Hand-over after the visit to the floor-care brand

The customer sells household cleaning products under its own name and has them made under contract. It wants a D-shaped robot vacuum cleaner, flat edge leading, for homes with hard floors, carpet, pets and long hair. It is a middle-priced product: cost matters, but visible quality does too. Volume is 200,000 a year.

**Size and mass**
- It must pass under furniture 110 mm off the floor and through a 400 mm gap, brushes included.
- Length is at most 360 mm and mass at most 4.2 kg.

**Cleaning**
- It lifts dirt over at least 250 mm in one pass, and on one side to within 20 mm of a wall.
- Suction is 1,000 Pa. The bin holds half a litre.
- It travels at 250 mm/s or more and crosses 20 mm door thresholds.
- It runs 75 minutes on a charge, rated at 12 V and 32 W while cleaning.

**Finding its way**
- It maps rooms in the dark, sees walls 5 m away and places them within 50 mm at 2 m.
- It notices a touch of 8 N or less on its front or front flanks.
- Its motors stop when someone picks it up.

**Dock**
- The customer keeps its present dock. The contacts lie on the centre line, 38 and 50 mm above the floor, and give 19 V, 2.1 A. The robot backs onto them.

**Owner**
- Emptying the bin, changing the filter and taking the brushes out to clear them of hair need no tools. Changing the battery may need one screwdriver.

**Standard**
- IEC 60335-2-2, for household vacuum cleaners.

**Maker**
- Our own plastics moulding and appliance assembly plant. Dedicated tools are fine, but moving side cores must be few. Line workers have screwdrivers and simple presses, and nothing may need aligning by eye.

The designer's answer:

Places are given from the floor (z), the drive axle (y, forward) and the centre line (x), in mm.

## What the floor and the furniture do to it

1. **Load cases.** I budget 3.7 kg, or 36 N.
   - Coming off a threshold, one wheel can carry all of it.
   - A knock at 0.3 m/s brings 0.5 × 3.7 × 0.3² = 0.17 J.
   - I allow carpet drag of a fifth of the weight, 7.3 N. That is 0.14 N m at each 76 mm wheel.
   - The main brush needs 0.08 N m, and 0.3 N m for a moment when it jams.

## Getting the brush to the wall

2. **The brush lies ahead of the wheels.** A wheel module takes 55 mm of each flank (167.5 − 112.5). A brush between the wheels would stop 55 mm from the wall, however wide the body. In front, the blades run from about x −123 to 154: 277 mm wide, and 13.5 mm from the right flank.

3. **Its motor lies above and behind the chamber, with a toothed belt at the left end.** A 50 mm motor in line with the brush would add 30 mm to the drive's 19.5. That leaves a 247 mm brush or a wider body, and still no reduction. The belt gives 48/14 = 3.43: 4,500 rpm becomes about 1,310, and 25 mN m becomes 0.086 N m.

4. **Six silicone blades reach 0.5 mm past the floor.** A trailing squeegee stops what they miss. A four-tuft side brush behind the main brush's right end sweeps to x 178.5. Its round belt slips if a cord jams it.

## One stack of air, battery and bin

5. **The battery lies across the robot behind the brush, and the bin straddles it.** At the round tail a 203 mm pack fits only where the blower must sit. Air rises through a chimney, enters the bin's front, leaves through a pleated filter in its rear wall, and passes a duct and blower to the rear grille.

6. **The bin's rear wall leans 5°.** The bin therefore leaves its filter seal as soon as it lifts, and does not drag along it.

7. **The pack is ten NiMH cells, 12 V and 3.6 Ah.** That is 43.2 Wh. Lithium would save over 300 g but needs cell protection and transport paperwork, and the mass limit does not call for it.

## Wheels that hold on and let go

8. **Each wheel hangs on a swinging arm that is also its gear case.** A motor on the wheel's axis would push into the bin. Mine lies behind the wheel. Three stages give 38/12 × 42/13 × 78/12 = 66.5.
   - At 73 % efficiency, 6 mN m becomes 0.29 N m, twice the carpet case.
   - Driving forward lightens the wheel, which at a friction of 0.9 slips near 0.3 N m.
   - Acetal and PA6 alternate, so no gear runs on its own material.

9. **An extension spring pulls each arm down.** It gives 14.5 N at a 42 mm lever, so 14.5 × 42 / 57 = 10.7 N at the wheel. A stronger spring grips better, but I estimate that the tail rollers lift above about 12.5 N. Lifted, the wheel drops 25 mm and its arm presses a switch.

10. **One headed 5 mm steel pin serves as axle and as pivot.** The pivot is the worse case.
    - With all the weight on one wheel, the arm's stop takes (36 × 57 − 14.5 × 42) / 9.5 = 152 N.
    - The pivot then takes 188 N, 10.2 mm out from its seat.
    - In the 4.7 mm section that is about 190 MPa. I expect some 300 MPa from cold-worked mild steel.

11. **One 25° slope starts 21.1 mm up.** Guard, ribs and pads share it, so a 20 mm edge meets a ramp and not a wall.

## Seeing in the dark, feeling the rest

12. **A laser scanner turns above the blower.** A camera needs light. Triangulation with a 50 mm base, a 16 mm lens and 6 µm pixels resolves 2,000² × 0.006 / (50 × 16) = 30 mm at 2 m. The laser is toed in 7°, which keeps spots from 0.2 to 6 m on the imager. Calibration picks the imager's rows, so nobody aims the laser by eye.

13. **The bumper floats on two springs.** They give 3.8 N at rest and 5.6 N after 3 mm. Pegs in V-shaped windows centre it and turn a side knock into the same spring stroke. Four switches tell front from side.

14. **Two 2.5 mm stainless bars cross the exhaust at the dock's heights.** Driving backward against a stop swings the arms out and lifts the tail. The wheel current is therefore cut to 0.17 A for the last centimetres.

15. **Leads run along the flanks.** The scanner is fed through a slip ring. The top cover has one flat cable, with a fold long enough to plug in while the cover is held open.

## Making it

- **Shells:** mostly moulded PC-ABS, 3 mm thick on the outside, with 0.5° of draft or more on their tall walls. Side cores remain for the wall sensor's window, the bumper's shelves, the chimney's spout and the bin's two openings, with a few in small parts.
- **Arms, gear cases and drive case:** glass-filled PA6, for stiffness round the shafts.
- **Rollers, wheels and most pulleys:** acetal. The tyre is moulded over keys on the rim.
- **Brush:** an extruded core cut to length, with compression-moulded blades slid in.
- **Headed pins:** cold headed; plain dowels are bought. **Springs:** coiled. **Seals:** die-cut foam.
- **Bought:** motors, blower, bearings, belts, slip ring, sensors, switches, display and battery.

## Putting it together

1. Fit rear rollers, duct and seals to the chassis, then the finished wheel modules and their springs.
2. Screw in the brush housing with its side drive. Lower in the belt drive, built and closed on the bench.
3. Add grille, blower, switches, main board and the calibrated scanner.
4. Slide on the bumper. Plug in and close the top cover.
5. From below: battery, cover, main brush, guard and side brush. Last, the bin.

For service, the guard unclips and the brush swings out. The side brush pulls off a magnet and the bin lifts out. Two screws free the battery cover.

## Check against the brief

- **Height, gap, length:** met: 100 of 110, 346 of 400 over the tufts, and 320 of 360 mm.
- **Mass:** not shown yet. The 3.7 kg budget lies under 4.2 kg, but the parts' masses must be added up, with the larger pack.
- **Cleaning width and edge:** met: 277 mm against 250, and 13.5 mm against 20.
- **Suction:** a miss by my sum. The 70 mm impeller at 8,000 rpm has a tip speed of 29 m/s, and 1.2 × 29.3² = 1,030 Pa leaves little for losses; impeller, filter and duct will take more than that 3 %. The blower must run faster. Tests with a dusty filter must set its speed, at a cost in power and noise.
- **Bin:** about 0.57 litres with the filter in, by estimate; to be tested.
- **Speed:** met: 75 rpm gives 298 mm/s against 250.
- **Threshold:** to be tested. I expect 20 mm at full speed, marginally on slippery floors. Creeping at 100 mm/s, I count on only 10 mm. If the scanner shows that a threshold has stopped the robot, the controller must therefore back it off and take the threshold again at full speed, a routine not in the model yet.
- **Run time:** missed on heavy carpet, and elsewhere too once the blower runs faster; to be tested with a larger pack. The rated 32 W gives 43.2 / 32 = 1.35 h, or 81 minutes, but only with the present blower. Its power rises with the cube of its speed: 4 % more speed adds 3 W, and 43.2 / 35 leaves 74 minutes. At full load, though, the blower's 24 W and the brush motor's output of 0.025 × 471 = 12 W already exceed that rating, so heavy carpet will shorten it: 43.2 / 36 = 72 minutes, before the brush motor's own losses and the wheels' draw. The pack must hold more, which points to lithium after all, with a new charger; its size follows from the faster blower and the draw on heavy carpet. Whether the rating may rise above 32 W is a question for the buyer.
- **Mapping:** 30 mm a pixel at 2 m, but 190 mm at 5 m. The geometry reaches 6 m; whether enough light returns from a dark wall at 5 m is to be tested, as is accuracy.
- **Touch:** to be tested. The springs take 5.6 N; switches and friction add to it. A full-speed knock still reaches the hard stop, whose ribs must be worked out for the 0.17 J.
- **Stop when lifted:** provided by the drop switches; to be tested. There is no separate emergency stop.
- **Dock:** contact heights met, with bars at 38 and 50 mm. Its 19 × 2.1 = 40 W covers the present charge of 14.5 × 1.5 = 22 W. Backing on is to be tested.
- **Owner's tasks:** met: bin, snapped-in filter, guard and both brushes come out by hand, and the battery cover's two screws take one screwdriver.
- **IEC 60335-2-2:** to be tested. The laser is class 1 and the pack is fused.
- **Plant limits:** the laser needs no aiming by eye. The lens sits in a focusing barrel, and setting it from the imager's signal is to be tested. Side cores are confined to openings and undercuts; the plant must say whether they are few enough. The bin lid is welded, the encoder boards are soldered and many small parts are glued, beyond screwdrivers and presses: the plant must add those stations, or the joints must change.
- **Cost and volume:** not costed. Parts, tools and line time must be worked out for 200,000 a year.

Weak spots still open: a hard drop on one wheel can bend its pivot pin, which needs to be thicker or of harder steel. The gear case has no seal, only a flat joint and close gaps; against hair and dust it needs one. In a brush jam the hub's flat on its shaft comes close to yield, so the flat must be longer or the motor's current limit lower.

The model that follows still has the 8,000 rpm blower and the NiMH pack, and cannot be released until both, and these weak spots, are settled.

design.py (build123d, millimetres) builds the pieces and their assembly, and ends with product, the parts list, where each made piece names the folder of its shop programs. Its other words: bodies: what moves as one, the first standing still; joins: how the copies of a body hold; joints: a tree, each at 0 in the pose drawn; after: joints that move first; holds_by: the pair that keeps a setting, or hand, or load; loose: taken away before the rest moves; stops: copies that meet at the end of a range; couples: gears, screws, belts and cables; rolls: how it runs on the floor; springs: their two ends; cables: drawn only; order: each copy with the way it comes from, and how far; show: about six seconds of the product at work; along: threaded on before the wire is fixed; bends: pressed aside as the other moves; yearly: how many are made in a year; spec: the ratings, loads, sizes and flows of such a product; turn: leaves its place by turning; drives: what moves each axis. Part 1 of 5:

FILE: design.py
"""D-shaped robot vacuum cleaner with a laser scanner, a sprung drive wheel on each side and a full-width blade brush.

The flat edge leads (+y). The origin lies on the floor under the middle of the drive axle.
Shells share this origin; pieces that are moulded along x are drawn in (y, z) with x as their height.
"""
import math

from build123d import *


SIDES = (1, -1)  # right, left
SKIN, WALL, THIN, RIB, DRAFT = 3.0, 2.5, 2.0, 1.7, 0.5  # outer shells, inner walls, small pieces, ribs, least draft in degrees
BOSS_D, PILOT_D, CLEAR_D, HEAD_ROOM_D = 6.2, 2.3, 3.2, 6.5  # for tapping screws 2.9
SMALL_BOSS_D, SMALL_PILOT_D, SMALL_CLEAR_D, SMALL_HEAD_ROOM_D = 5.0, 1.7, 2.5, 5.0  # for tapping screws 2.2
FINE_BOSS_D, FINE_PILOT_D = 4.4, 1.4  # for tapping screws 1.8
SHUT = 3.5  # the lean of a tall edge along which the two halves of a mould shut
COVE, SMALL_COVE = 1.2, 0.9  # radii in the inside corners of shells and of small pieces
CORE_LAND = 7.5  # the longest hole that is moulded without draft
TIGHT = 0.99  # a seat in plastic, as a share of the steel pin that is pressed into it
KNURL_STEP = 0.3  # a knurled tip is so much thinner than its shank, so that its crests pass through the bushes
BOARD_T = 1.6
SWITCH_HOLES, SWITCH_PINS, SWITCH_W, SWITCH_PEG_D, TACT_H = 6.5, 5.08, 5.8, 1.9, 4.3  # D2F lever switch; 6 mm tact switch
LEVER_FREE, LEVER_FLAT, LEVER_SPOT = 7.6, 5.25, 1  # D2F-L trips 6.8 from its holes, 5.3 at the latest, so each lever is pressed flat; fingers bear past its middle

# Body
HALF_WIDTH, FRONT_Y, REAR_Y = 167.5, 161, -157.4
REAR_R, FLANK_R, REAR_ARC, FLANK_ARC = 170, 150, 50, 88.2  # the back is three arcs; degrees from the centre line
BELLY_Z, SILL_Z, SEAM_Z, DECK_Z, TOP_Z = 13, 22, 65, 83, 100
FLOOR_Z = BELLY_Z + SKIN
SIDE_LEAN, REAR_LEAN, SHOULDER_LEAN = 3.5, 9, 12
BELLY_R, SILL_R, SHOULDER_R, CORNER_R = 8.5, 3.5, 7, 11.5
SPLIT_Y, BUMP, SWAY, SWAY_ANGLE = 66.5, 3, 2.5, 40  # where the fixed shells end; the bumper's travel back and to each side; its centring ramps
KEEL_X = 112.5  # half width of the low floor between the wheels
WHEEL_OPENING = [(KEEL_X, -77.5), (133, -76.5), (145, -50), (150.5, -32), (150.5, 29), (137, 29), (137, 50), (KEEL_X, 50)]
SILL_END_Y = 47.5
FRAME_X, FRAME_Y, FRAME_Z, FRAME_WALL, RAIL_Z, FRONT_WALL_Z, CORNER_POST_X = 160.9, 148.4, 25, 2.2, 52, 42, 146  # the frame behind the bumper
BEAM_Y, BEAM_X = 137.3, 127
LABEL, LABEL_CORNER = (38, -50, 10), 5
WHEEL_LIP = (118, 45, 47)
PAD_XS, PAD_Y, PAD_SIZE, PAD_SUNK, PAD_WALL = (-120.5, 0, 120.5), 141.3, 11, 0.3, 1.5
TAPE_SENSOR = (6, 6, 2.5)  # in the outer pads
FIXTURE_HOLE = (99.2, 7.4)
TONGUE_WINDOW = (100, 109, -24, -18.3)
WALL_WINDOW, WALL_SENSOR = (33.7, 45.7, 28.3, 48.7), (160.5, 39.7, 38.5)  # right flank
VENT_ANGLES, VENT_Z = (28, 30.5, 33, 35.5), 54
COVER_TOWER = (101.5, -96)
COVER_SCREWS = [(60, 66), (112.5, 111)]  # under the lid
COVER_SEAT_Z = 64
HOUSING_SCREWS, HOUSING_SEAT_Z = [(55, 75), (50, 142)], 28.8
FLOOR_RIB_Z, FLOOR_RIB_XS, FLOOR_RIB_YS, WALL_RIB_ANGLES = 24, (10, 31, 52), (-52, -72, -126), (19, 25.5, 50)

# Battery bay
BAY_Y0, BAY_Y1, BAY_X, BAY_Z, BAY_RIB_XS = 17.5, 66.8, 110, 52.3, (68, 92)
BAY_LEAN, BIN_GUIDE_LEAN, BIN_GUIDE_XS = 4.8, 15, (30, 86)  # its rear wall, and the ribs on which the bin slides up
BAY_HUMP = (18, 29, 6.2)  # half widths at its crown and foot, depth
BAY_SCREW, BAY_TAB_X = (76.3, 63.6), 60
PACK_SOCKET, PACK_SOCKET_W, PACK_PITCH, PACK_CUTOUT, PACK_LEAD_HOLE = (-4, 42, 48.8), 6.8, 3, (11, 7.1), (41, 53, 60.8, 66.4)  # Micro-Fit 3.0 over the pack's waist
PACK_PANEL, PACK_SOCKET_L, PACK_PLUG_L = (12, 14.3), 17, 9  # from the socket's mouth
CELL_D, CELL_L, BATTERY_Y, BATTERY_PAD = 18, 67.5, 40, (26, 26, 10)  # ten NiMH cells of size 4/3 A

# Rollers
REAR_ROLLER, REAR_ROLLER_D, REAR_ROLLER_L = (80, -105), 17.5, 20
POD_Z, POD_BLEND, ROLLER_CAP_SCREW, ROLLER_CAP_Z = 4.75, 3, (19, -4), 21
FRONT_ROLLER, FRONT_ROLLER_D, FRONT_ROLLER_L = (99.7, 77.5), 10, 10.6
HOLDER_SCREW_X, HOLDER_Z, HOLDER_SEAT_Z = 13.8, 1.4, 5.2  # so little of the roller stands out that it rolls over a square edge

# Wheel modules: places in (y, z), heights in x. Gears and motor
WHEEL_D, WHEEL_X0, WHEEL_X1, RIM_D = 76, 114.5, 130.5, 69
TREADS, TREAD_GAP, TREAD_DEPTH, TYRE_KEY = 20, 5.4, 1.7, (1.5, 2.4, 5.5)  # a key under each block: height, width, length
AXLE, PIVOT, WHEEL_MOTOR, HORN = (0, WHEEL_D / 2), (-57, 24), (-53, 46), (-57, 66)
ARM_DROP, ARM_RISE = 25, 1
WHEEL_PIN, GEAR_PIN = (5, 30, 8, 1.2), (4, 28, 6.4, 0.8)  # shank diameter and length, head diameter and height
PIN_D, PIN_L = WHEEL_PIN[:2]
PIN_TIP_D, PIN_TIP_L = PIN_D - KNURL_STEP, 9.5
PLATE_X0, PLATE_X1, LOW_COVER_X, HIGH_COVER_X, AXLE_COVER_X, PIN_BOSS_X, CASE_WALL = 131.2, 133.2, 139.8, 146.5, 149.4, 148.8, 1.8
BARREL_L, PIVOT_BUSH, AXLE_SEAT_X = 20, (5, 7, 6), 115.85
AXLE_BOSS_X = AXLE_COVER_X - CASE_WALL - 0.6  # the arm's gate lies on this face, clear of the cover
STAGES = [(0.5, 12, 38), (0.6, 13, 42), (0.8, 12, 78)]  # module, pinion, wheel; the last wheel has inner teeth
SHIFT, BACKLASH = 0.3, 0.14
CENTRES = [m * (a + b) / 2 for m, a, b in STAGES[:2]] + [STAGES[2][0] * (STAGES[2][2] - STAGES[2][1]) / 2]
WHEEL_RATIO = math.prod(b / a for _, a, b in STAGES)
GEAR_2 = (AXLE[0] - CENTRES[2], AXLE[1])
FIRST_PLANE, SECOND_PLANE, RING_PLANE = (133.8, 137.3), (138.2, 143.4), (116.5, 124)
CASE_SCREWS, CASE_DOWELS, CASE_DOWEL_D, DOWEL_TRAVEL = [(12, 38), (-41, 59.4), (-16.5, 23.9)], [(16, 34.5), (-60.6, 59.2)], 2.5, 0.3
COVER_WELLS, COVER_WELL_D = [(136.5, -25.5, 23.2), (143.5, 1.5, 29)], 4.5
MOUNT_X0, MOUNT_X1, MOUNT_SCREWS, MOUNT_Z, MOUNT_DOWEL_X, MOUNT_DOWEL_D = 109.5, 112, [(104.5, -72.5), (104.5, -35)], 23.5, 97.3, 3
STOP_Z, SHELF_Z, DROP_SWITCH = 30, 17.7, (-72.8, 36.2, 120)
SPRING_X, SPRING_D, SPRING_WALL_Y = 137.5, 6.4, 29

# Motors: can diameter and length, shaft diameter and length, collar diameter, screw and its spacing.
WHEEL_CAN = (24.4, 30.8, 2, 6.3, 6.4, 3, 17)
BRUSH_CAN = (35.8, 50, 3.175, 14.5, 13, 3, 25)
SIDE_CAN = (24.4, 18.5, 2, 8.5, 6.4, 2, 16)
SCAN_CAN = (24.4, 12.5, 2, 13.5, 6.4, 2, 16)
SMALL_TAIL, LARGE_TAIL = (6.4, 1.5, 8.5, 1.5, 2.8), (10, 3, 14, 2.8, 4.5)  # rear boss and its height; the terminals' radius, width and height
DISC_GAP, DISC_DS, SIDE_MOTOR_ANGLE = 3.4, (13, 20), 72

# Main brush and its housing
BRUSH = (110, 23)  # y, z
BRUSH_R, CORE_D, BLADES, BLADE_T = 23.5, 21, 6, 1.5  # the blades reach 0.5 past the floor
CORE_X0, CORE_X1, BLADE_X0, BLADE_X1 = -114.5, 148.5, -123, 154
RIB_XS, RIB_W, NOTCH_R = [-85 + 50 * k for k in range(5)], 2.6, 16.3
CHAMBER_R, CHAMBER_X0, CHAMBER_X1 = 24.5, -125.5, 155.5
HOUSING_X, HOUSING_Y0, HOUSING_Y1, HOUSING_Y2 = 158.5, 45, 69.8, 146.5
LEDGE_Z0, LEDGE_Z1, WING_Z, HOUSING_WALL = 19.3, 21.7, 11, 2.2
RAMP_NOSE, RAMP_ANGLE, MOUTH_Y, LEDGE_BEVEL = (152, 21.1), 25, 131.5, 1.7  # one slope under guard, ribs, pads and wing; it begins above a threshold of 20
WING_X, WING_NOTCH, WING_SLOT, DRIVE_WINDOW_Y = 113.1, (139.8, 48), (119, 137, 64.3, 67.3), 94.5
POCKET_X, DROP_SENSOR, DROP_SENSOR_SIZE = 128.5, (146, 141.5), (22, 8.2, 11)
CHIMNEY_X, CHIMNEY_Y, CHIMNEY_Z, INLET = 32, 96, 77, (28, 59, 74)
BRUSH_MOTOR, BRUSH_MOTOR_ANGLE = (81.8, 59), -90
DRIVE_X0, DRIVE_SEAM_X, DRIVE_X1, DRIVE_R = -128, -141, -147.5, 19.5
DRIVE_EARS, DRIVE_EAR_X, DRIVE_LIP, DRIVE_TONGUE = (99, 121), -152.5, (1, 1.5), (11, -117.5)  # lip: thickness, height; tongue: half width, end
BELT_PITCH, BELT_TEETH, BELT_X0, BELT_W, BELT_GROOVE = 2, (14, 48), -134.9, 6, (0.78, 0.7, 0.58)  # 2GT; the groove's depth, half width and radius
DOGS, DOG_R, DOG_W, PILOT_NOSE_D = 6, 7, 2.4, 9  # the brush's coupling
STUB, HUB_X, END_BEARING_X, DRIVE_BEARING_XS, MOTOR_SADDLE_X = 9, -124, 151, (-133, -146.2), -92
CORE_BORE, BEAD = 8, (6.3, 8.2, 1.4)  # across flats; the blade's foot: from, to, half thickness
SENSOR_EAR = (14.5, 3.8)
LIP_YS, LIP_Z, GROOVE = (87, 91), 3.2, (88.3, 89.7, 6.7)  # the guard's rear lip; its groove for the squeegee
SQUEEGEE_XS, SQUEEGEE_TIP, SQUEEGEE_T = (CHAMBER_X0 + 2, CHAMBER_X1 - 0.5), (86.6, -0.3), 1.2  # it trails, and reaches past the floor
CATCHES, CATCH_W, CATCH_Z, BARB = [(98.5, 76), (112.5, PAD_Y)], 4.4, 27.5, 0.7

# Side brush
SIDE_BRUSH, SIDE_HUB_D, SIDE_SWEEP_D, TUFT_ANGLE = (144.5, 61), 20, 68, 42
SIDE_MOTOR, SIDE_PLATE_Z, SIDE_POSTS = (126, 67), 29.6, [(119, 52.8), (142.5, 77.5)]
SIDE_HEAD_Z, SIDE_HEX, SIDE_RIM_D, TUFT_ROOT, TUFT_DIP, BUSH = 6.6, 6, 22.6, (3, 2.4), 17, (4, 7, 8)
TUFT_HEAD = (6.9, 4.8)  # the bristles' fused end lies behind the hub's slot: its radius and width
CORD_D, CORD_PULLEY_D, SIDE_PULLEY_D, SIDE_BELT_Z = 1.2, 7.8, 21.8, 25.3  # the small pulley is 6.5 cords across
SIDE_SHAFT_Z = SIDE_BELT_Z + 2
SIDE_TIP_D, SIDE_TIP_Z = BUSH[0] - KNURL_STEP, WING_Z + BUSH[2] + 0.2  # the pulley's seat

# Bumper
BUMPER_Y0 = SPLIT_Y + BUMP + 0.5
LIP_X, LIP_STEP, LIP_Y, RIB_Y = 161.8, (160.5, 138), 150.5, 151.05
FRONT_SWITCH, SIDE_SWITCH, SIDE_SWITCH_Z = (134, 143), (153.5, 136), 59
SLIDER_X, SLIDER_YS, SLIDER_Z, SLIDER_RIB = 13, (142.6, 149.6), 35.2, (151.5, 153.2)  # it carries the springs; the bumper's rib slides sideways in its groove
SLIDER_GUIDE = (139.7, 152.7)  # from its tails to the front of the chassis' cheeks
BUMP_SPRING_X, BUMP_SPRING_D = 8.5, 6
BUMP_SEAT_Y = BEAM_Y + THIN
BUMPER_SCREW_XS, BUMPER_SCREW_Y = (-135, -38, 38, 135), 145.5  # their heads pass beside the main board's front plugs
BUMPER_PEG, BUMPER_PEG_D, BUMPER_SKID_X, BUMPER_SKID_YS = (95, 111), 4, 157, (75, 147.3)

# Deck
LID_X, LID_Y0, LID_Y1, LID_FRONT_R, LID_REAR_R, LID_GAP, LID_LEAN, LID_GATE_X = 138, -29.5, 119, 20, 8, 0.7, 25, 100
LID_Z = DECK_Z - SKIN
RECESS_Z = LID_Z - WALL
POD_X, POD_Y, POD_W = 84, 121, 34
HANDLE_X, HANDLE_Y0, HANDLE_Y1, HANDLE_Z = 52, 98.5, 135, 65.5  # its depth and its end under the lid
BUTTON_X, BUTTON_SIZE, RING_W, BUTTON_TRAVEL, BUTTON_PLAY = 67.5, 21, 1.8, 0.3, 0.3
BUTTON_BOARD_Z, BUTTON_SCREWS = 70, [(0, -16), (0, 14.7)]
DISPLAY, DISPLAY_SIZE, DISPLAY_BOARD_Z, DISPLAY_SCREWS = (-88, -55), (28, 20), 74.4, [(21.5, 0), (-32, 0)]
LCD_SIZE, TOUCH_KEYS, KEY_FOAM = (32, 22, 3.8), [(-23, 6.8 * (k - 1.5)) for k in range(4)], (7, 5, 4)  # under the deck
SPEAKER, SPEAKER_D, WIRE_PEGS = (74, -116), 23, [(-67, -117), (-37, -135), (0, -141), (37, -135)]  # over the vents; pegs keep its leads off the scanner

# Air path
BIN_X, BIN_Y0, BIN_Y1, BIN_Z, BIN_WALL, NOSE_X, NOSE_Y = 108.3, -26, 60, 18, 2.2, 36, 67.8
BIN_LEAN, BIN_NOTCH, BIN_SKID_X = 5, (82.5, -12, 66), 90  # its rear wall leans; a finger notch in each rear corner
FILTER_X, FILTER_Z0, FILTER_Z1, FILTER_DEPTH, PLEATS = 78, 27, 72, 13, 30
FILTER_POCKET, FILTER_TAB, FILTER_FLANGE, FILTER_BARB = (73.8, 20.7), (93, 12), 1.2, 0.5  # half sizes of the pocket, and over the pull tabs
DUCT_Y, DUCT_BACK_Y, SCREEN_Y, DUCT_X, DUCT_Z0, DUCT_Z, DUCT_ROOF_Z, DUCT_SCREW = -24.3, -43.7, -26.7, 83, FLOOR_Z + 1, 76, 30, (88, -32.4)
BLOWER, BLOWER_Z, BLOWER_H, BLOWER_INLET_D, IMPELLER_D = (-28, -92), 31, 25, 48, 70
BLOWER_EARS, OUTLET_X, OUTLET_Y = [(13, -56), (-29, -136.5)], 22, -138.2
BIN_SWITCH, BIN_SWITCH_Z, BIN_RAMP, BIN_GAP = (-47, 65.1), 62.5, (5.4, 33), 0.3  # the ramp's depth and angle
SEALS = {"filter": ((162, 52), (148, 42), 4), "inlet": ((63, 21.6), (56, 15), 3.5), "outlet": ((48, 29), (40, 21), 4)}  # outside, inside, thickness
THIN_SEAL = 1.5

# Exhaust
GRILLE_X, GRILLE_Z0, GRILLE_Y, GRILLE_BACK_Y, GRILLE_R = 40, 29, -156, -141, 115
BAR_X, BAR_ZS, BAR_D, BAR_Y, BAR_END_Y, BAR_CLIP_Y = 25.5, (38, 50), 2.5, -159, -143.5, -146.2

# Scanner
SCANNER, TURRET_D, TURRET_CAP_D, TURRET_Z, TURRET_POST_R = (0, -86), 108, 77, 90.5, 48
BASE_Z, BASE_R, SCAN_LEGS, SCAN_SEAT_Z = 62, 44, [(52, -84), (-82, -64), (-57, -131)], 25
SCAN_MOTOR, SCAN_BELT_Z, SCAN_BEARING_Z = (38, -123), 73, 66
ROTOR_D, ROTOR_Z, HOOD_D, HOOD_Z, BEAM_Z, TABS = 75, 78, 79, 95.5, 86.7, 15
HOOD_SCREW_R, HOOD_SCREW_ANGLES = 32, (90, 235, 305)
# A base of 50, f 16 and pixels of 6 um: it ranges from 0.2 to 6 m, and a pixel is 30 mm at 2 m
LASER_X, LENS_X, LASER_TOE, OPTICS_Y, OPTICS_SCREW = -25, 25, 7, 9.5, (12, 22)
LASER_D, LASER_L, LENS_D, LENS_L, SCAN_BOARD_Y, SCAN_BOARD_SIZE = 8, 16, 11, 14, -8, (66, 15.2)
SLIP_RING_D, SLIP_ROTOR_D, SLIP_SCREW_R, SLIP_SEAT_Z, BARRIER_ANGLE = 12.5, 7.8, 9.2, 60, 20
REAR_BOARD, REAR_BOARD_SIZE, REAR_BOARD_Z, REAR_BOARD_SCREWS = (69, -60), (46, 36), 67, [(-19, 3), (8, 1)]

# Main board
MAIN_BOARD, MAIN_BOARD_SIZE, MAIN_BOARD_Z = (89.5, 105), (110, 68), 55
MAIN_BOARD_SCREWS = [(-50, -29), (-50, 28), (18, -29), (50, 28)]
HEADER_PEG = (13.2, 3)  # Micro-Fit 3.0 header: its peg's place behind the plug's end, and its hole

# Sockets, on each board's own axes: where the lead leaves, and how high above the board.
MAIN_SOCKETS = {"battery": (-42, -30, 3.6), "side motor": (35.5, -22, 6.5), "bundle": (35.5, -6, 6.5), "right wheel": (35.5, 14, 6.5), "left wheel": (-55, 14.5, 2.6), "brush": (-34, -1, 3.6),
                "left front": (-36, 34, 2.2), "right front": (19, 34, 2.2), "rear flat": (-18, 34, 1), "top flat": (0, 34, 1), "usb": (-17.5, -34, 2)}
REAR_SOCKETS = {"bundle": (23, 6, 2.6), "flat": (2, 18, 1), "slip ring": (-18.3, -18, 1.5), "barrier": (-10.9, -18, 1.5), "scanner motor": (-4.5, -18, 1.5),
                "blower": (6, -18, 3.2), "dock": (17.5, -18, 3.2)}
DISPLAY_SOCKETS = {"flat": (4, 15, -2.6), "right button": (-9, 15, -3.1), "left button": (-17, 15, -3.1), "speaker": (14, -15, -3.1)}
ENCODER_SOCKET, BUTTON_SOCKET, BRUSH_PADS, SLIP_PADS, LASER_PADS = (0, 17, 2.8), (0, -25.5, 1.5), (22.2, 0), (-12, 0), (-26, 0)
LANE_Z, FLAT_Z, FRONT_LANE_Y, LANE_XS = 73.8, 76.8, 144.5, (145.5, 149.3, 152.8)  # where the leads run: bundle, wheel and drop switch


# ---------------------------------------------------------------- drafted features

def polar(r, angle, about=(0, 0)):
    return about[0] + r * math.cos(math.radians(angle)), about[1] + r * math.sin(math.radians(angle))


def bearing(a, b):
    """The direction from a to b, in degrees."""
    return math.degrees(math.atan2(b[1] - a[1], b[0] - a[0]))


def slope(height, angle=DRAFT):
    return height * math.tan(math.radians(angle))


def pair(*points):
    """The points on the right side and their mirror images."""
    return [(s * p[0], *p[1:]) for p in points for s in SIDES]


def swung(point, angle, about=PIVOT):
    return polar(math.dist(point, about), bearing(about, point) + angle, about)


def closed(runs):
    """A face from points and three-point arcs, joined by straight lines."""
    edges = []
    for run, following in zip(runs, runs[1:] + runs[:1]):
        if len(run) == 3:
            edges.append(Edge.make_three_point_arc(*run))
        if math.dist(run[-1], following[0]) > 1e-6:
            edges.append(Edge.make_line(run[-1], following[0]))
    face = Face(Wire(edges))
    return face if face.normal_at().Z > 0 else -face


def outline(*corners):
    """A face through the corners (x, y); (x, y, r) is rounded."""
    runs = []
    for before, corner, after in zip(corners[-1:] + corners[:-1], corners, corners[1:] + corners[:1]):
        at, r = Vector(corner[:2]), corner[2] if len(corner) > 2 else 0
        a, b = (Vector(before[:2]) - at).normalized(), (Vector(after[:2]) - at).normalized()
        half = math.radians(a.get_angle(b)) / 2
        points = [at + a * (r / math.tan(half)), at + (a + b).normalized() * (r / math.sin(half) - r), at + b * (r / math.tan(half))] if r else [at]
        runs.append([(p.X, p.Y) for p in points])
    return closed(runs)


def oblong(x0, x1, y0, y1, r=0):
    return outline((x0, y0, r), (x1, y0, r), (x1, y1, r), (x0, y1, r))


def wrap(*circles):
    """The face inside a band round the circles (centre, radius), taken anticlockwise."""
    normals = [bearing(a, b) - math.degrees(math.acos((ra - rb) / math.dist(a, b))) for (a, ra), (b, rb) in zip(circles, circles[1:] + circles[:1])]
    turns = [(start, (end - start) % 360) for start, end in zip(normals[-1:] + normals[:-1], normals)]
    return closed([[polar(r, start + turn * k / 2, centre) for k in range(3)] for (centre, r), (start, turn) in zip(circles, turns)])


def ramp_z(y):
    return RAMP_NOSE[1] - slope(RAMP_NOSE[0] - y, RAMP_ANGLE)


def ramp_y(z):
    return RAMP_NOSE[0] - slope(RAMP_NOSE[1] - z, 90 - RAMP_ANGLE)


def on_ramp(y, above=0.0):
    return y, ramp_z(y) + above


def over_ramp(above=0.0):
    """The section of all that lies over the front ramp."""
    return outline(on_ramp(MOUTH_Y, above), on_ramp(FRONT_Y, above), (FRONT_Y, SEAM_Z), (MOUTH_Y, SEAM_Z))


def hexagon(across):
    return outline(*[polar(across / math.sqrt(3), 60 * k) for k in range(6)])


def flatted(d):
    """A motor shaft's section, with its flat."""
    return closed([[polar(d / 2, 45), polar(d / 2, 180), polar(d / 2, -45)]])


def tapered(face, root, tip, draft=DRAFT):
    """The face at height root, narrowing toward height tip. Four drafts are for the -x, +x, -y and +y side."""
    plane = Plane((0, 0, root), z_dir=(0, 0, tip - root))
    solid = Solid.extrude(Pos(0, 0, root) * face, (0, 0, tip - root))
    flanks = lambda: [f for f in solid.faces() if abs(f.normal_at().Z) < 0.7]
    if isinstance(draft, tuple):
        for way, angle in zip([(-1, 0, 0), (1, 0, 0), (0, -1, 0), (0, 1, 0)], draft):
            solid = solid.draft([max(flanks(), key=lambda f: f.normal_at().dot(Vector(way)))], plane, angle) if angle else solid
        return solid
    return solid.draft(flanks(), plane, draft) if draft else solid


class Slab(BasePartObject):
    """A drafted extrusion of a face along the plane's normal; both: and its mirror image on the left."""

    def __init__(self, face, root, tip, draft=DRAFT, plane=Plane.XY, both=False, mode=Mode.ADD):
        solid = plane.location * tapered(face, root, tip, draft)
        super().__init__(Part([solid, solid.mirror(Plane.YZ)]) if both else solid, mode=mode)


class Block(Slab):
    """A drafted rectangular extrusion."""

    def __init__(self, x0, x1, y0, y1, root, tip, r=0, **words):
        super().__init__(oblong(x0, x1, y0, y1, r), root, tip, **words)


class Post(BasePartObject):
    """A round boss or hole with diameter d at its root."""

    def __init__(self, d, root, tip, draft=DRAFT, plane=Plane.XY, mode=Mode.ADD):
        base, height = Plane((0, 0, root), x_dir=(1, 0, 0), z_dir=(0, 0, tip - root)), abs(tip - root)
        solid = Solid.make_cone(d / 2, d / 2 - slope(height, draft), height, base) if draft else Solid.make_cylinder(d / 2, height, base)
        super().__init__(plane.location * solid, mode=mode)


class Bore(BasePartObject):
    """A hole from its mouth, with a lead-in."""

    def __init__(self, d, mouth, end, lead=0.0, draft=0.0, plane=Plane.XY):
        way = math.copysign(1, end - mouth)
        rim = [(0, mouth - way), (d / 2 + lead, mouth - way), (d / 2 + lead, mouth), (d / 2, mouth + way * lead)] if lead else [(0, mouth), (d / 2, mouth)]
        super().__init__(plane.location * Solid.revolve(Plane.XZ * outline(*rim, (d / 2 - slope(abs(end - mouth), draft), end), (0, end)), 360, Axis.Z), mode=Mode.SUBTRACT)


class Pilot(Bore):
    """The hole for a tapping screw; a deep one is drafted."""

    def __init__(self, d, mouth, end):
        deep = abs(end - mouth) > CORE_LAND
        super().__init__(d + 0.06 * deep, mouth, end, round(d / 8, 1), 0.6 * deep)


class Sleeve(BasePartObject):
    """A long hole for a pin, formed from both ends: straight in its middle, and drafted toward each mouth."""

    def __init__(self, d, z0, z1, lead=0.3, land=CORE_LAND, plane=Plane.XY):
        run = (z1 - z0 - land) / 2
        r = d / 2 + slope(run, 0.6)
        half = lambda z, way: [(0, z - way), (r + lead, z - way), (r + lead, z), (r, z + way * lead), (d / 2, z + way * run)]
        super().__init__(plane.location * Solid.revolve(Plane.XZ * outline(*half(z0, 1), *half(z1, -1)[::-1]), 360, Axis.Z), mode=Mode.SUBTRACT)


class Turned(BasePartObject):
    """A section of corners (r, z) revolved about z."""

    def __init__(self, *corners, mode=Mode.ADD):
        super().__init__(Solid.revolve(Plane.XZ * outline(*corners), 360, Axis.Z), mode=mode)


class Cove(BasePartObject):
    """The rounded foot of a wall at y, on a floor at z that runs on toward +y (way 1) or -y, from x0 to x1. On Plane.XZ the wall stands at x, and the ends are given in -y."""

    def __init__(self, y, z, way, x0, x1, lean=DRAFT, plane=Plane.YZ, both=False):
        high, deep = 2 * COVE, 0.3
        top = y - way * slope(high, lean)
        section = outline((y, z, COVE), (y + way * high, z), (y + way * high, z - deep), (y - way * deep, z - deep), (top - way * deep, z + high), (top, z + high))
        solid = plane.location * tapered(section, x0, x1, 0)
        super().__init__(Part([solid, solid.mirror(Plane.YZ)]) if both else solid)


def creases(solid, hollow, least=45):
    """The edges at which a solid's faces meet at the least angle or more: its inside corners if hollow, else its outside ones."""
    sides = {}
    for face in solid.faces():
        for edge in face.edges():
            sides.setdefault(edge, []).append(face)
    normals = {edge: [face.normal_at(edge @ 0.5) for face in faces] for edge, faces in sides.items() if len(faces) == 2}
    return ShapeList(edge for edge, (a, b) in normals.items() if a.get_angle(b) >= least and solid.is_inside(edge @ 0.5 + (a - b).normalized() * 0.02) == hollow)


def at_height(edges, z):
    return ShapeList(edge for edge in edges if all(abs((edge @ t).Z - z) < 0.01 for t in (0, 0.5, 1)))


CUT = dict(mode=Mode.SUBTRACT)
KEEP = dict(mode=Mode.INTERSECT)
ACROSS = dict(plane=Plane.YZ)  # a section in (y, z), heights in x
ALONG = dict(plane=Plane.XZ)  # a section in (x, z), heights in -y


def across(at, x=0.0, side=1, angle=0.0):
    """A piece's z along the product's x (side -1: against it), at (y, z), its own x turned by the angle."""
    return Plane((x, *at), x_dir=(0, *polar(1, angle)), z_dir=(side, 0, 0)).location


def up(at, z, angle=0.0):
    return Pos(*at, z) * Rot(0, 0, angle)


def down(at, z):
    return Pos(*at, z) * Rot(180, 0, 0)


def along(x, y, z, lean=0.0):
    """A piece's z along the product's y."""
    return Pos(x, y, z) * Rot(lean - 90, 0, 0)


def teeth(module, count, shift=0.0, inner=False):
    """A 20 degree involute gear with a tooth on +x; inner: the room inside a ring gear."""
    pitch = module * count / 2
    base = pitch * math.cos(math.radians(20))
    tip, root = pitch + module * (shift + (1.25 if inner else 0.95)), pitch + module * (shift - (0.75 if inner else 1.25))
    involute = lambda r: math.tan(a := math.acos(min(base / r, 1))) - a
    thick = module * (math.pi / 2 + 2 * shift * math.tan(math.radians(20))) + (BACKLASH if inner else -BACKLASH) / 2
    half = lambda r: math.degrees(thick / (2 * pitch) + involute(pitch) - involute(r))
    start, runs = max(base, root), []
    for k in range(count):
        flank = lambda way: [polar(r, 360 * k / count + way * half(r)) for r in (start, (start + tip) / 2, tip)]
        foot = lambda way: [[polar(root, 360 * k / count + way * half(start))]] if start > root + 0.05 else []
        runs += [*foot(-1), flank(-1), flank(1)[::-1], *foot(1)]
    return closed(runs)


def belt_teeth(count):
    """A 2GT pulley's section."""
    r, (depth, mouth, root), runs = count * BELT_PITCH / (2 * math.pi) - 0.25, BELT_GROOVE, []
    for k in range(count):
        at, half = 360 * k / count, math.degrees(mouth / r)
        centre = polar(r - depth + root, at)
        runs += [[polar(root, at + a, centre) for a in (260, 180, 100)], [polar(r, at + half), polar(r, at + 180 / count), polar(r, at + 360 / count - half)]]
    return closed(runs)


# ---------------------------------------------------------------- skin

def rear_plan(inset=0.0, forward=0.0):
    """The round back of the body, running on past the split."""
    rear = (0, REAR_Y + REAR_R + forward)
    flank = polar(REAR_R - FLANK_R, REAR_ARC - 90, rear)
    arc = [polar(FLANK_R - inset, a - 90, flank) for a in (REAR_ARC, (REAR_ARC + FLANK_ARC) / 2, FLANK_ARC)]
    end = polar(100, FLANK_ARC, arc[2])
    left = lambda run: [(-x, y) for x, y in run[::-1]]
    return closed([[left(arc)[2], polar(REAR_R - inset, -90, rear), arc[0]], arc, [end], left([end]), left(arc)])


def front_plan(inset=0.0):
    x, y, r = HALF_WIDTH - inset, FRONT_Y - inset, CORNER_R - inset
    return outline((-x, 40), (x, 40), (x, y, r), (-x, y, r))


def rounded_at(solid, z, radius, clear_y):
    """Rounds the outer edges at height z, but not the straight end at clear_y."""
    return solid.fillet(radius, [e for e in solid.edges().filter_by_position(Axis.Z, z - 0.01, z + 0.01) if abs(e.center().Y - clear_y) > 10])


def tub(wall=0.0):
    """The white underbody: a low keel between two sills. With a wall, the room inside."""
    level = lambda z: Pos(0, 0, z) * rear_plan(wall + slope(SEAM_Z - z, SIDE_LEAN), slope(SEAM_Z - z, REAR_LEAN) - slope(SEAM_Z - z, SIDE_LEAN)).outer_wire()
    low, top = BELLY_Z + wall, SEAM_Z + bool(wall)
    with BuildPart() as body:
        add(rounded_at(Solid.make_loft([level(low), level(top)], ruled=True), low, BELLY_R - wall, 100))
        sill = outline((-78 - wall, SILL_Z + wall), (-85 - wall, BELLY_Z - 3 + wall), (130, BELLY_Z - 3 + wall), (130, SILL_Z + wall))
        Slab(sill, KEEL_X - wall, 180, draft=0, both=True, **ACROSS, **CUT)
        Block(-180, 180, SPLIT_Y - wall - slope(SEAM_Z), 140, 0, SEAM_Z + 2, **CUT)
    return body.part


def shoulder(plan, wall=0.0):
    """The black top: a leaning band rounded into the deck."""
    drop = bool(wall)
    solid = tapered(plan(wall - slope(drop, SHOULDER_LEAN)), SEAM_Z - drop, DECK_Z - wall, SHOULDER_LEAN)
    return rounded_at(solid, DECK_Z - wall, SHOULDER_R - wall, 94 if plan is rear_plan else 44)


def bay_plan(x, y0, y1):
    """The battery bay's outline, with the hump in its front edge."""
    crown, foot, depth = BAY_HUMP
    return outline((-x, y0), (x, y0), (x, y1), (foot, y1, 10), (crown, y1 - depth, 10), (-crown, y1 - depth, 10), (-foot, y1, 10), (-x, y1))


def bay_back(out=0.0, lean=BAY_LEAN):
    """The bay's section: its rear wall leans and rounds into the roof."""
    r, top = 8 + out, BAY_Z + out
    y = BAY_Y0 + 10.7 - slope(r, 45 - lean / 2)
    return outline((y - slope(top - BELLY_Z + 1, lean), BELLY_Z - 1), (80, BELLY_Z - 1), (80, top), (y, top, r))


def lid_plan(out=0.0, forward=0.0, aside=0.0):
    x, y0, y1 = LID_X + out + aside, LID_Y0 - out, LID_Y1 + out + forward
    return outline((-x, y0, LID_REAR_R + out), (x, y0, LID_REAR_R + out), (x, y1, LID_FRONT_R + out), (-x, y1, LID_FRONT_R + out))


def pod_plan(out=0.0, forward=0.0, aside=0.0):
    return oblong(-POD_X - out - aside, POD_X + out + aside, POD_Y - POD_W / 2 - out, POD_Y + POD_W / 2 + out + forward, 14 + out)


def button_plan(out=0.0):
    h = BUTTON_SIZE / 2 + out
    return outline((-h, -h, 1 + max(out, 0)), (h, -h, 8 + out), (h, h, 8 + out), (-h, h, 1 + max(out, 0)))


def barrel(d, length, out=0.0):
    """A roller's outline, lying along x."""
    x, r, end = length / 2 + out, d / 2 + out, d * 0.33 + out
    return closed([[(-x, -end), (0, -r), (x, -end)], [(x, end), (0, r), (-x, end)]])


def roller_pod(wall=0.0):
    """The bulge round a rear roller: steep behind and at the sides, a ramp in front."""
    level = lambda z, half, y0, y1, r: Pos(0, 0, z) * oblong(wall - half, half - wall, y0 + wall, y1 - 1.5 * wall, r - wall).outer_wire()
    pod = Solid.make_loft([level(POD_Z + wall, 14.5, -12.5, 13.5, 11), level(BELLY_Z + 2 + wall, 17.4, -16, 29.5, 13.3)], ruled=True)
    return pod if wall else pod.fillet(2, pod.edges().group_by(Axis.Z)[0])

# ---------------------------------------------------------------- shells

def make_chassis():
    beam_z, roof_z, inner_x = FRAME_Z + WALL, BAY_Z + WALL, FRAME_X - FRAME_WALL
    with BuildPart() as chassis:
        # Tub, with the frame that the bumper hides
        add(tub())
        fillet([e for e in chassis.edges().filter_by_position(Axis.Z, SILL_Z - 0.01, SILL_Z + 0.01) if abs(e.center().X) > 150 and e.length > 30], SILL_R)
        Block(-FRAME_X, FRAME_X, SPLIT_Y - 2, FRAME_Y, SEAM_Z, FRAME_Z)
        with Locations(*pair(REAR_ROLLER)):
            add(roller_pod())
        fillet([e for e in chassis.edges(Select.NEW) if e.center().Z > BELLY_Z - 0.1], POD_BLEND)
        room = tub(SKIN)
        room = room.fillet(COVE, [e for e in at_height(room.edges(), SILL_Z + SKIN) if abs(e.center().X) > 150 and e.length > 30])
        add([room, *(Pos(*at) * roller_pod(WALL) for at in pair(REAR_ROLLER))], **CUT)
        Slab(outline((-inner_x, SILL_END_Y - 0.4, 17), (inner_x, SILL_END_Y - 0.4, 17), (inner_x, FRAME_Y - FRAME_WALL), (-inner_x, FRAME_Y - FRAME_WALL)), SEAM_Z, BELLY_Z - 1, **CUT)
        Slab(outline(*WHEEL_OPENING), BELLY_Z - 1, SILL_Z + 4, draft=0, both=True, **CUT)
        Block(KEEL_X - 6, KEEL_X + 1, WHEEL_OPENING[0][1], 52, SILL_Z + 4, FLOOR_Z, draft=(DRAFT, 0, SHUT, 0), both=True, **CUT)
        Block(-CORNER_POST_X, CORNER_POST_X, FRAME_Y - 6, FRAME_Y + 4, SEAM_Z + 1, FRONT_WALL_Z, draft=(SHUT, SHUT, DRAFT, DRAFT), **CUT)
        Block(inner_x - 0.9, 180, SPLIT_Y + 0.1, FRONT_Y, FRAME_Z - 1, RAIL_Z, draft=(DRAFT, DRAFT, SHUT, DRAFT), both=True, **CUT)
        Block(inner_x + 0.8, 180, SPLIT_Y + 0.1, SPLIT_Y + 4, FRAME_Z - 1, RAIL_Z, both=True, **CUT)

        # Bin well and battery bay
        Block(KEEL_X - WALL, KEEL_X, SCREEN_Y - 2.9, BAY_Y1 + 1.7, FLOOR_Z, RECESS_Z, draft=(DRAFT, -DRAFT, SHUT, SHUT), both=True)
        y = BAY_Y1 + 1.7 - slope(FRAME_Z - FLOOR_Z, SHUT)
        Slab(outline((y - 0.2, BELLY_Z), (y + 2, BELLY_Z), (y + 2, FRAME_Z), (y, FRAME_Z)), KEEL_X - 5, KEEL_X + 2, draft=0, both=True, **ACROSS, **CUT)
        with BuildPart(mode=Mode.PRIVATE) as hump:
            for tip in (roof_z + 1, BELLY_Z):
                Slab(bay_plan(KEEL_X - 0.6, 5, BAY_Y1 + 2.7), FRAME_Z, tip)
            Slab(bay_back(WALL), -120, 120, draft=0, **ACROSS, **KEEP)
        add(hump.part)
        with BuildPart(mode=Mode.PRIVATE) as guides:
            for x in BIN_GUIDE_XS:
                Block(x - 1.1, x + 1.1, 0, BAY_Y0 + 1, FLOOR_Z - 1, 41, both=True)
            Slab(bay_back(WALL + BIN_GAP - 0.1, BIN_GUIDE_LEAN), -120, 120, draft=0, **ACROSS, **KEEP)
        add(guides.part)
        with BuildPart(mode=Mode.PRIVATE) as bay:
            Slab(bay_plan(BAY_X, 5, BAY_Y1), BELLY_Z - 1, BAY_Z + 1)
            Block(BAY_X - 5, KEEL_X + 2, 5, BAY_Y1, BELLY_Z - 1, FLOOR_Z, draft=(0, 0, 0, DRAFT), both=True)
            Slab(bay_back(), -120, 120, draft=0, **ACROSS, **KEEP)
            for x in BAY_RIB_XS:
                for y in (BATTERY_Y - CELL_D - 12, BATTERY_Y + CELL_D):
                    Block(x - 1, x + 1, y, y + 12, BAY_Z + 1, FLOOR_Z + 3, both=True, **CUT)
        add(bay.part, **CUT)
        Block(BAY_SCREW[0] + 6, BAY_X + 1.5, BIN_Y1 + 0.8, BIN_Y1 + 3, roof_z, RECESS_Z, both=True)
        Block(BAY_SCREW[0] - 3.2, BAY_SCREW[0] + 3.2, BAY_SCREW[1] - 3.3, BAY_Y1 + 1.8, FRAME_Z + 3, BELLY_Z + 5, r=2.5, both=True)
        Block(BAY_SCREW[0] - 5.5, BAY_SCREW[0] + 5.5, BAY_SCREW[1] - 5.5, BAY_Y1 + 4, roof_z + 1, FRAME_Z + 2, draft=(SHUT, SHUT, DRAFT, DRAFT), both=True, **CUT)
        Block(-KEEL_X - 2, -BAY_SCREW[0], BIN_Y1 + 3.3, BAY_Y1 + 5, RECESS_Z + 1, roof_z - 1, draft=(0, 0, DRAFT, 0), **CUT)
        Block(-KEEL_X - 2, -BAY_SCREW[0], BIN_Y1 + 3.3 + slope(RECESS_Z + 1 - roof_z), BAY_Y1 + 5, roof_z, BRUSH_MOTOR[1] - 15, draft=(0, 0, SHUT, 0), **CUT)
        Block(-KEEL_X - 2, -KEEL_X + 0.8, BIN_Y1 + 1.8, BAY_Y1 + 5, RECESS_Z + 1, BRUSH_MOTOR[1] - 15, draft=(0, DRAFT, SHUT, 0), **CUT)
        Block(BAY_TAB_X - 4.3, BAY_TAB_X + 4.3, BAY_Y0 - 4, BAY_Y0 + 13, roof_z + 1, FLOOR_Z, both=True, **CUT)
        # A stirrup under the roof holds the battery's socket, with its latch toward the open bay
        with Locations(PACK_SOCKET[:2]):
            (x0, x1), w, z = PACK_PANEL, PACK_CUTOUT[0] / 2, BAY_Z - PACK_CUTOUT[1]
            Block(x0, x1, -w - 3, w + 3, BAY_Z, z - 1.8)
            Block(x0 - 0.4, x1 + 0.4, -w - 0.1, w + 0.1, roof_z + 1, z, **CUT)
        Block(*PACK_LEAD_HOLE, roof_z + 1, BAY_Z - 1, r=1, draft=0, **CUT)
        with Locations(*pair(BAY_SCREW)):
            Pilot(PILOT_D, BELLY_Z + 5, FRAME_Z + 3)

        # Front beam with its three pads, whose faces lie in the ramp
        Block(-BEAM_X, BEAM_X, BEAM_Y, FRAME_Y - 1, FRAME_Z, beam_z, draft=(DRAFT, DRAFT, 0, 0))
        for x0, x1 in ((SLIDER_X + 1, HOUSING_SCREWS[1][0] - 4), (HOUSING_SCREWS[1][0] + 4, CATCHES[1][0] - 4)):
            Cove(FRAME_Y - FRAME_WALL - slope(SEAM_Z - beam_z), beam_z, -1, x0, x1, both=True)
        for wall, mode in ((0, Mode.ADD), (PAD_WALL, Mode.SUBTRACT)):
            with BuildPart(mode=Mode.PRIVATE) as pads:
                with Locations(*[(x, PAD_Y) for x in PAD_XS]):
                    Block(*(s * (PAD_SIZE / 2 - wall) for s in (-1, 1, -1, 1)), beam_z, 10, r=0.6)
                Slab(over_ramp(PAD_SUNK + wall), -BEAM_X - 1, BEAM_X + 1, draft=0, **ACROSS, **KEEP)
            add(pads.part, mode=mode)
        x, y = CATCHES[1]
        Block(x - 3, x + 2.4, BEAM_Y - 1, y + CATCH_W / 2 + 0.8, FRAME_Z - 1, beam_z + 1, draft=0, both=True, **CUT)
        # The slider's guide: seats for the springs behind, cheeks beside it, two lugs of the wall over it
        x, y = SLIDER_X + 0.15, FRAME_Y - FRAME_WALL - 0.6
        Block(PAD_SIZE / 2 - PAD_WALL + 0.05, BUMP_SPRING_X + BUMP_SPRING_D / 2, BEAM_Y, BUMP_SEAT_Y, beam_z, SLIDER_Z, both=True)
        Block(x, x + THIN, BEAM_Y, FRAME_Y - 1, beam_z, SLIDER_Z - 1, both=True)
        Block(SLIDER_X - 1.5, x + THIN, FRAME_Y - 1, SLIDER_GUIDE[1], FRONT_WALL_Z, SLIDER_Z - 1.5, both=True)
        Block(-PAD_SIZE / 2 - 0.7, PAD_SIZE / 2 + 0.7, y, FRAME_Y + 2, FRONT_WALL_Z + 1, beam_z, **CUT)
        Block(PAD_SIZE / 2 + 0.3, x + 0.2, y - 0.6, FRONT_Y, FRAME_Z - 1, SLIDER_Z + 0.2, draft=(DRAFT, DRAFT, SHUT, DRAFT), both=True, **CUT)
        Block(HOUSING_SCREWS[0][0] - 5, HOUSING_SCREWS[0][0] + 5, BAY_Y1 + 1, HOUSING_SCREWS[0][1] + 5, FRAME_Z, beam_z, r=1.5, both=True)
        with Locations(*pair(*HOUSING_SCREWS)):
            Post(BOSS_D, beam_z, HOUSING_SEAT_Z, draft=0)

        # Each switch is located by a peg and held by a screw
        for x0, x1, y0, z in ((BEAM_X + 1.2, FRONT_SWITCH[0] + 8, BEAM_Y + 1, FRONT_WALL_Z), (SIDE_SWITCH[0] - 3, inner_x + 0.3, SIDE_SWITCH[1] - 8, SIDE_SWITCH_Z)):
            Block(x0, x1, y0, FRAME_Y - 1, z - WALL, z, both=True)
            # The cavity reaches up under each shelf, with leaning sides
            lean = (SHUT, DRAFT, SHUT) if x1 > inner_x else (SHUT, SHUT, 0)
            a, b, c = (slope(z - WALL - FRAME_Z + 1, angle) for angle in lean)
            Block(x0 - a, x1 + b, y0 - c, FRAME_Y - FRAME_WALL + 0.3, FRAME_Z - 1, z - WALL, draft=(*lean, DRAFT), both=True, **CUT)
        Block(inner_x - 1, FRAME_X + 1, SIDE_SWITCH[1] - 9, SIDE_SWITCH[1] + 7, SEAM_Z + 1, SIDE_SWITCH_Z, both=True, **CUT)
        for z, peg, screw in bumper_switch_holes():
            with Locations(*pair(peg)):
                Post(SWITCH_PEG_D, z, z + 3, draft=0)
            with Locations(*pair(screw)):
                Post(FINE_BOSS_D, z - WALL, z - 5.3)
                Pilot(FINE_PILOT_D, z, z - 6)
        with Locations(BIN_SWITCH):
            with Locations(*pair((SWITCH_HOLES / 2, 0))):
                Post(FINE_BOSS_D, roof_z, BIN_SWITCH_Z)
            with Locations((SWITCH_HOLES / 2, 0)):
                Post(SWITCH_PEG_D, BIN_SWITCH_Z, BIN_SWITCH_Z + 3, draft=0)
            with Locations((-SWITCH_HOLES / 2, 0)):
                Pilot(FINE_PILOT_D, BIN_SWITCH_Z, BIN_SWITCH_Z - 5)

        # Wall in front of each wheel: it takes the spring's hook
        x, y = WHEEL_OPENING[5]
        Block(x, x + 2.8, y, SILL_END_Y, SILL_Z, SILL_Z + 12, draft=(-22, 22, DRAFT, DRAFT), both=True)
        Block(x - slope(12, 22), x + 2.8 - slope(12, 22), y + slope(12), SILL_END_Y - slope(12), SILL_Z + 12, SEAM_Z - 3, draft=(DRAFT, DRAFT, DRAFT, 27), both=True)
        Block(WHEEL_LIP[0], x + 1 - slope(12, 22), *WHEEL_LIP[1:], SILL_Z + 12, SILL_Z, draft=(DRAFT, -22, DRAFT, DRAFT), both=True)
        with BuildPart(mode=Mode.PRIVATE) as anchor:
            Block(x - 3.5, x + 14, y + 0.3, y + 3.1, SILL_Z + WALL, HORN[1] + 3, both=True)
            Slab(outline((x - 9, SILL_Z), (x + 1.4, SILL_Z), (x + 1.4 - slope(12, 22), SILL_Z + 12), (x - 9, SILL_Z + 12)), -y - 5, -y, draft=0, both=True, **ALONG, **CUT)
        add(anchor.part)
        Block(SPRING_X - 0.8, SPRING_X + 0.8, y - 1, y + 5, HORN[1] + 4, HORN[1] - 0.5, both=True, **CUT)
        Block(WALL_SENSOR[0] - 13.6, WALL_SENSOR[0] - 11, y + 1.5, SILL_END_Y - 1, SILL_Z + WALL, WALL_WINDOW[3] + 3, draft=(DRAFT, 0, DRAFT, DRAFT))
        Block(WALL_SENSOR[0] - 12, WALL_SENSOR[0], WALL_SENSOR[1] - 1, WALL_SENSOR[1] + 1, SILL_Z + WALL, WALL_SENSOR[2] - DROP_SENSOR_SIZE[0] / 2)

        # Bosses on the floor
        with BuildPart(mode=Mode.PRIVATE) as fittings:
            for places, d, top in ((pair(COVER_TOWER), 12, SEAM_Z - 3), (pair(DUCT_SCREW), 10.5, 20), (pair(FIXTURE_HOLE), 11, BIN_Z), (BLOWER_EARS, BOSS_D, BLOWER_Z),
                                   (SCAN_LEGS, BOSS_D, SCAN_SEAT_Z), (pair(*MOUNT_SCREWS), BOSS_D, MOUNT_Z), (pair(*mount_dowels()), FINE_BOSS_D, MOUNT_Z), (roller_cap_screws(), SMALL_BOSS_D, ROLLER_CAP_Z)):
                with Locations(*places):
                    Post(d, FLOOR_Z - 1, top)
            with Locations(*pair(*mount_dowels())):
                Turned((0, MOUNT_Z), (MOUNT_DOWEL_D / 2 - 0.03, MOUNT_Z), (MOUNT_DOWEL_D / 2 - 0.03, MOUNT_Z + WALL), (MOUNT_DOWEL_D / 2 - 0.6, MOUNT_Z + WALL + 1), (0, MOUNT_Z + WALL + 1))
            Block(GRILLE_X + 0.6, GRILLE_X + 6, GRILLE_BACK_Y - 6.5, GRILLE_BACK_Y + 2.5, FLOOR_Z - 1, SEAM_Z - 12, both=True)
            Block(2.3 - FILTER_X, FILTER_X - 2.3, DUCT_Y - SKIN, DUCT_Y + slope(DUCT_Z0 - FLOOR_Z + 1, BIN_LEAN), FLOOR_Z - 1, FILTER_Z0 + 1, draft=(DRAFT, DRAFT, DRAFT, BIN_LEAN))
            Cove(DUCT_Y - SKIN + slope(1), FLOOR_Z, -1, 3 - FILTER_X, FILTER_X - 3)
            Cove(DUCT_Y + slope(DUCT_Z0 - FLOOR_Z, BIN_LEAN), FLOOR_Z, 1, 3 - FILTER_X, FILTER_X - 3, lean=BIN_LEAN)
            Cove(KEEL_X - WALL, FLOOR_Z, -1, 3 - BAY_Y0, -TONGUE_WINDOW[3] - 1, plane=Plane.XZ, both=True)
            # Ribs on the floor and up the back
            for x in FLOOR_RIB_XS:
                Block(x - RIB / 2, x + RIB / 2, REAR_Y, DUCT_BACK_Y - 2, FLOOR_Z - 1, FLOOR_RIB_Z)
            for y, runs in zip(FLOOR_RIB_YS, [[(-96, -57), (1, 96)]] * 2 + [[(-100, 100)]]):
                for x0, x1 in runs:
                    Block(x0, x1, y - RIB / 2, y + RIB / 2, FLOOR_Z - 1, FLOOR_RIB_Z - 1)
            with Locations(*[Pos(0, REAR_Y + REAR_R) * Rot(0, 0, s * a) for a in WALL_RIB_ANGLES for s in SIDES]):
                Block(-1.1, 1.1, -REAR_R, 14 - REAR_R, FLOOR_Z - 1, SEAM_Z - 4, draft=(DRAFT, DRAFT, 0, 6))
            add(tub(SKIN / 2), **KEEP)
        add(fittings.part)
        with Locations(*pair(COVER_SCREWS[0])):
            Post(BOSS_D, roof_z, COVER_SEAT_Z)
            Pilot(PILOT_D, COVER_SEAT_Z, roof_z + 0.5)
        for places, d, top, end in ((BLOWER_EARS, PILOT_D, BLOWER_Z, FLOOR_Z + 3), (SCAN_LEGS, PILOT_D, SCAN_SEAT_Z, FLOOR_Z + 1.3),
                                    (pair(*MOUNT_SCREWS), PILOT_D, MOUNT_Z, FLOOR_Z), (roller_cap_screws(), SMALL_PILOT_D, ROLLER_CAP_Z, FLOOR_Z)):
            with Locations(*places):
                Pilot(d, top, end)
        with Locations(*pair(COVER_TOWER)):
            Post(7.6, BELLY_Z - 1, SEAM_Z - 3 - WALL, **CUT)
        with Locations(*pair(DUCT_SCREW)):
            Post(HEAD_ROOM_D, BELLY_Z - 1, 20 - 2.3, **CUT)
        with Locations(*pair(COVER_TOWER, DUCT_SCREW, *HOUSING_SCREWS)):
            Bore(CLEAR_D, BELLY_Z, SEAM_Z)

        # Roller pockets with their pin saddles
        with Locations(*pair(REAR_ROLLER)):
            Block(REAR_ROLLER_L / 2 + 0.7, 14, -4, 4, POD_Z + WALL, BELLY_Z, both=True)
            Slab(barrel(REAR_ROLLER_D, REAR_ROLLER_L, 0.6), POD_Z - 1, POD_Z + WALL + 0.01, draft=0, **CUT)
            Block(-13.2, 13.2, -1.6, 1.6, FLOOR_Z + 1, POD_Z + WALL, **CUT)

        # Marks and openings in the skin
        x, y0, y1 = LABEL
        Slab(outline((-x, y0, 3), (x, y0, 3), (x, y1 - LABEL_CORNER, 2), (x - LABEL_CORNER, y1, 2), (-x, y1, 3)), BELLY_Z - 1, BELLY_Z + 0.4, draft=0, **CUT)
        Block(*TONGUE_WINDOW, BELLY_Z - 1, FLOOR_Z + 1, r=0.5, draft=0, both=True, **CUT)
        with Locations(pair(FIXTURE_HOLE)[1]):
            Post(5, BELLY_Z - 1, BIN_Z - 2, **CUT)
        with Locations(FIXTURE_HOLE):
            Slab(wrap(((-1, 0), 2.6), ((1, 0), 2.6)), BELLY_Z - 1, BIN_Z - 2, **CUT)
        Block(-GRILLE_X - 0.3, GRILLE_X + 0.3, REAR_Y - 2, GRILLE_BACK_Y, SEAM_Z + 1, GRILLE_Z0, **CUT)
        Block(GRILLE_X - 1, GRILLE_X + 3.9, GRILLE_BACK_Y - 2.3, GRILLE_BACK_Y + 0.3, SEAM_Z - 11, GRILLE_Z0 + 5, both=True, **CUT)
        with Locations(*[Pos(0, REAR_Y + REAR_R) * Rot(0, 0, a) for a in VENT_ANGLES]):
            Block(-0.9, 0.9, -REAR_R - 3, 8 - REAR_R, SEAM_Z + 1, VENT_Z, **CUT)
        add(wall_window(), **CUT)
    return chassis.part


def wall_window(reach=HALF_WIDTH + 2):
    """The bevelled opening for the wall sensor in the right flank."""
    return Plane.YZ.location * tapered(oblong(*WALL_WINDOW, 0.8), WALL_SENSOR[0] + 0.5, reach, -8)


def bumper_switch_holes():
    """Seat, peg and screw of the right front and the right side switch."""
    (x, y), (u, v), half = FRONT_SWITCH, SIDE_SWITCH, SWITCH_HOLES / 2
    return [(FRONT_WALL_Z, (x + half, y), (x - half, y)), (SIDE_SWITCH_Z, (u, v + half), (u, v - half))]


def mount_dowels():
    return [(MOUNT_DOWEL_X, y) for _, y in MOUNT_SCREWS]


def roller_cap_screws():
    return pair(*[(REAR_ROLLER[0] + s * ROLLER_CAP_SCREW[0], REAR_ROLLER[1] + ROLLER_CAP_SCREW[1]) for s in SIDES])


def offsets(about, places):
    return [(about[0] + x, about[1] + y) for x, y in places]


def turret_posts():
    return [polar(TURRET_POST_R, 45 + 90 * k, SCANNER) for k in range(4)]


def button_screws():
    return pair(*offsets((BUTTON_X, POD_Y), BUTTON_SCREWS))
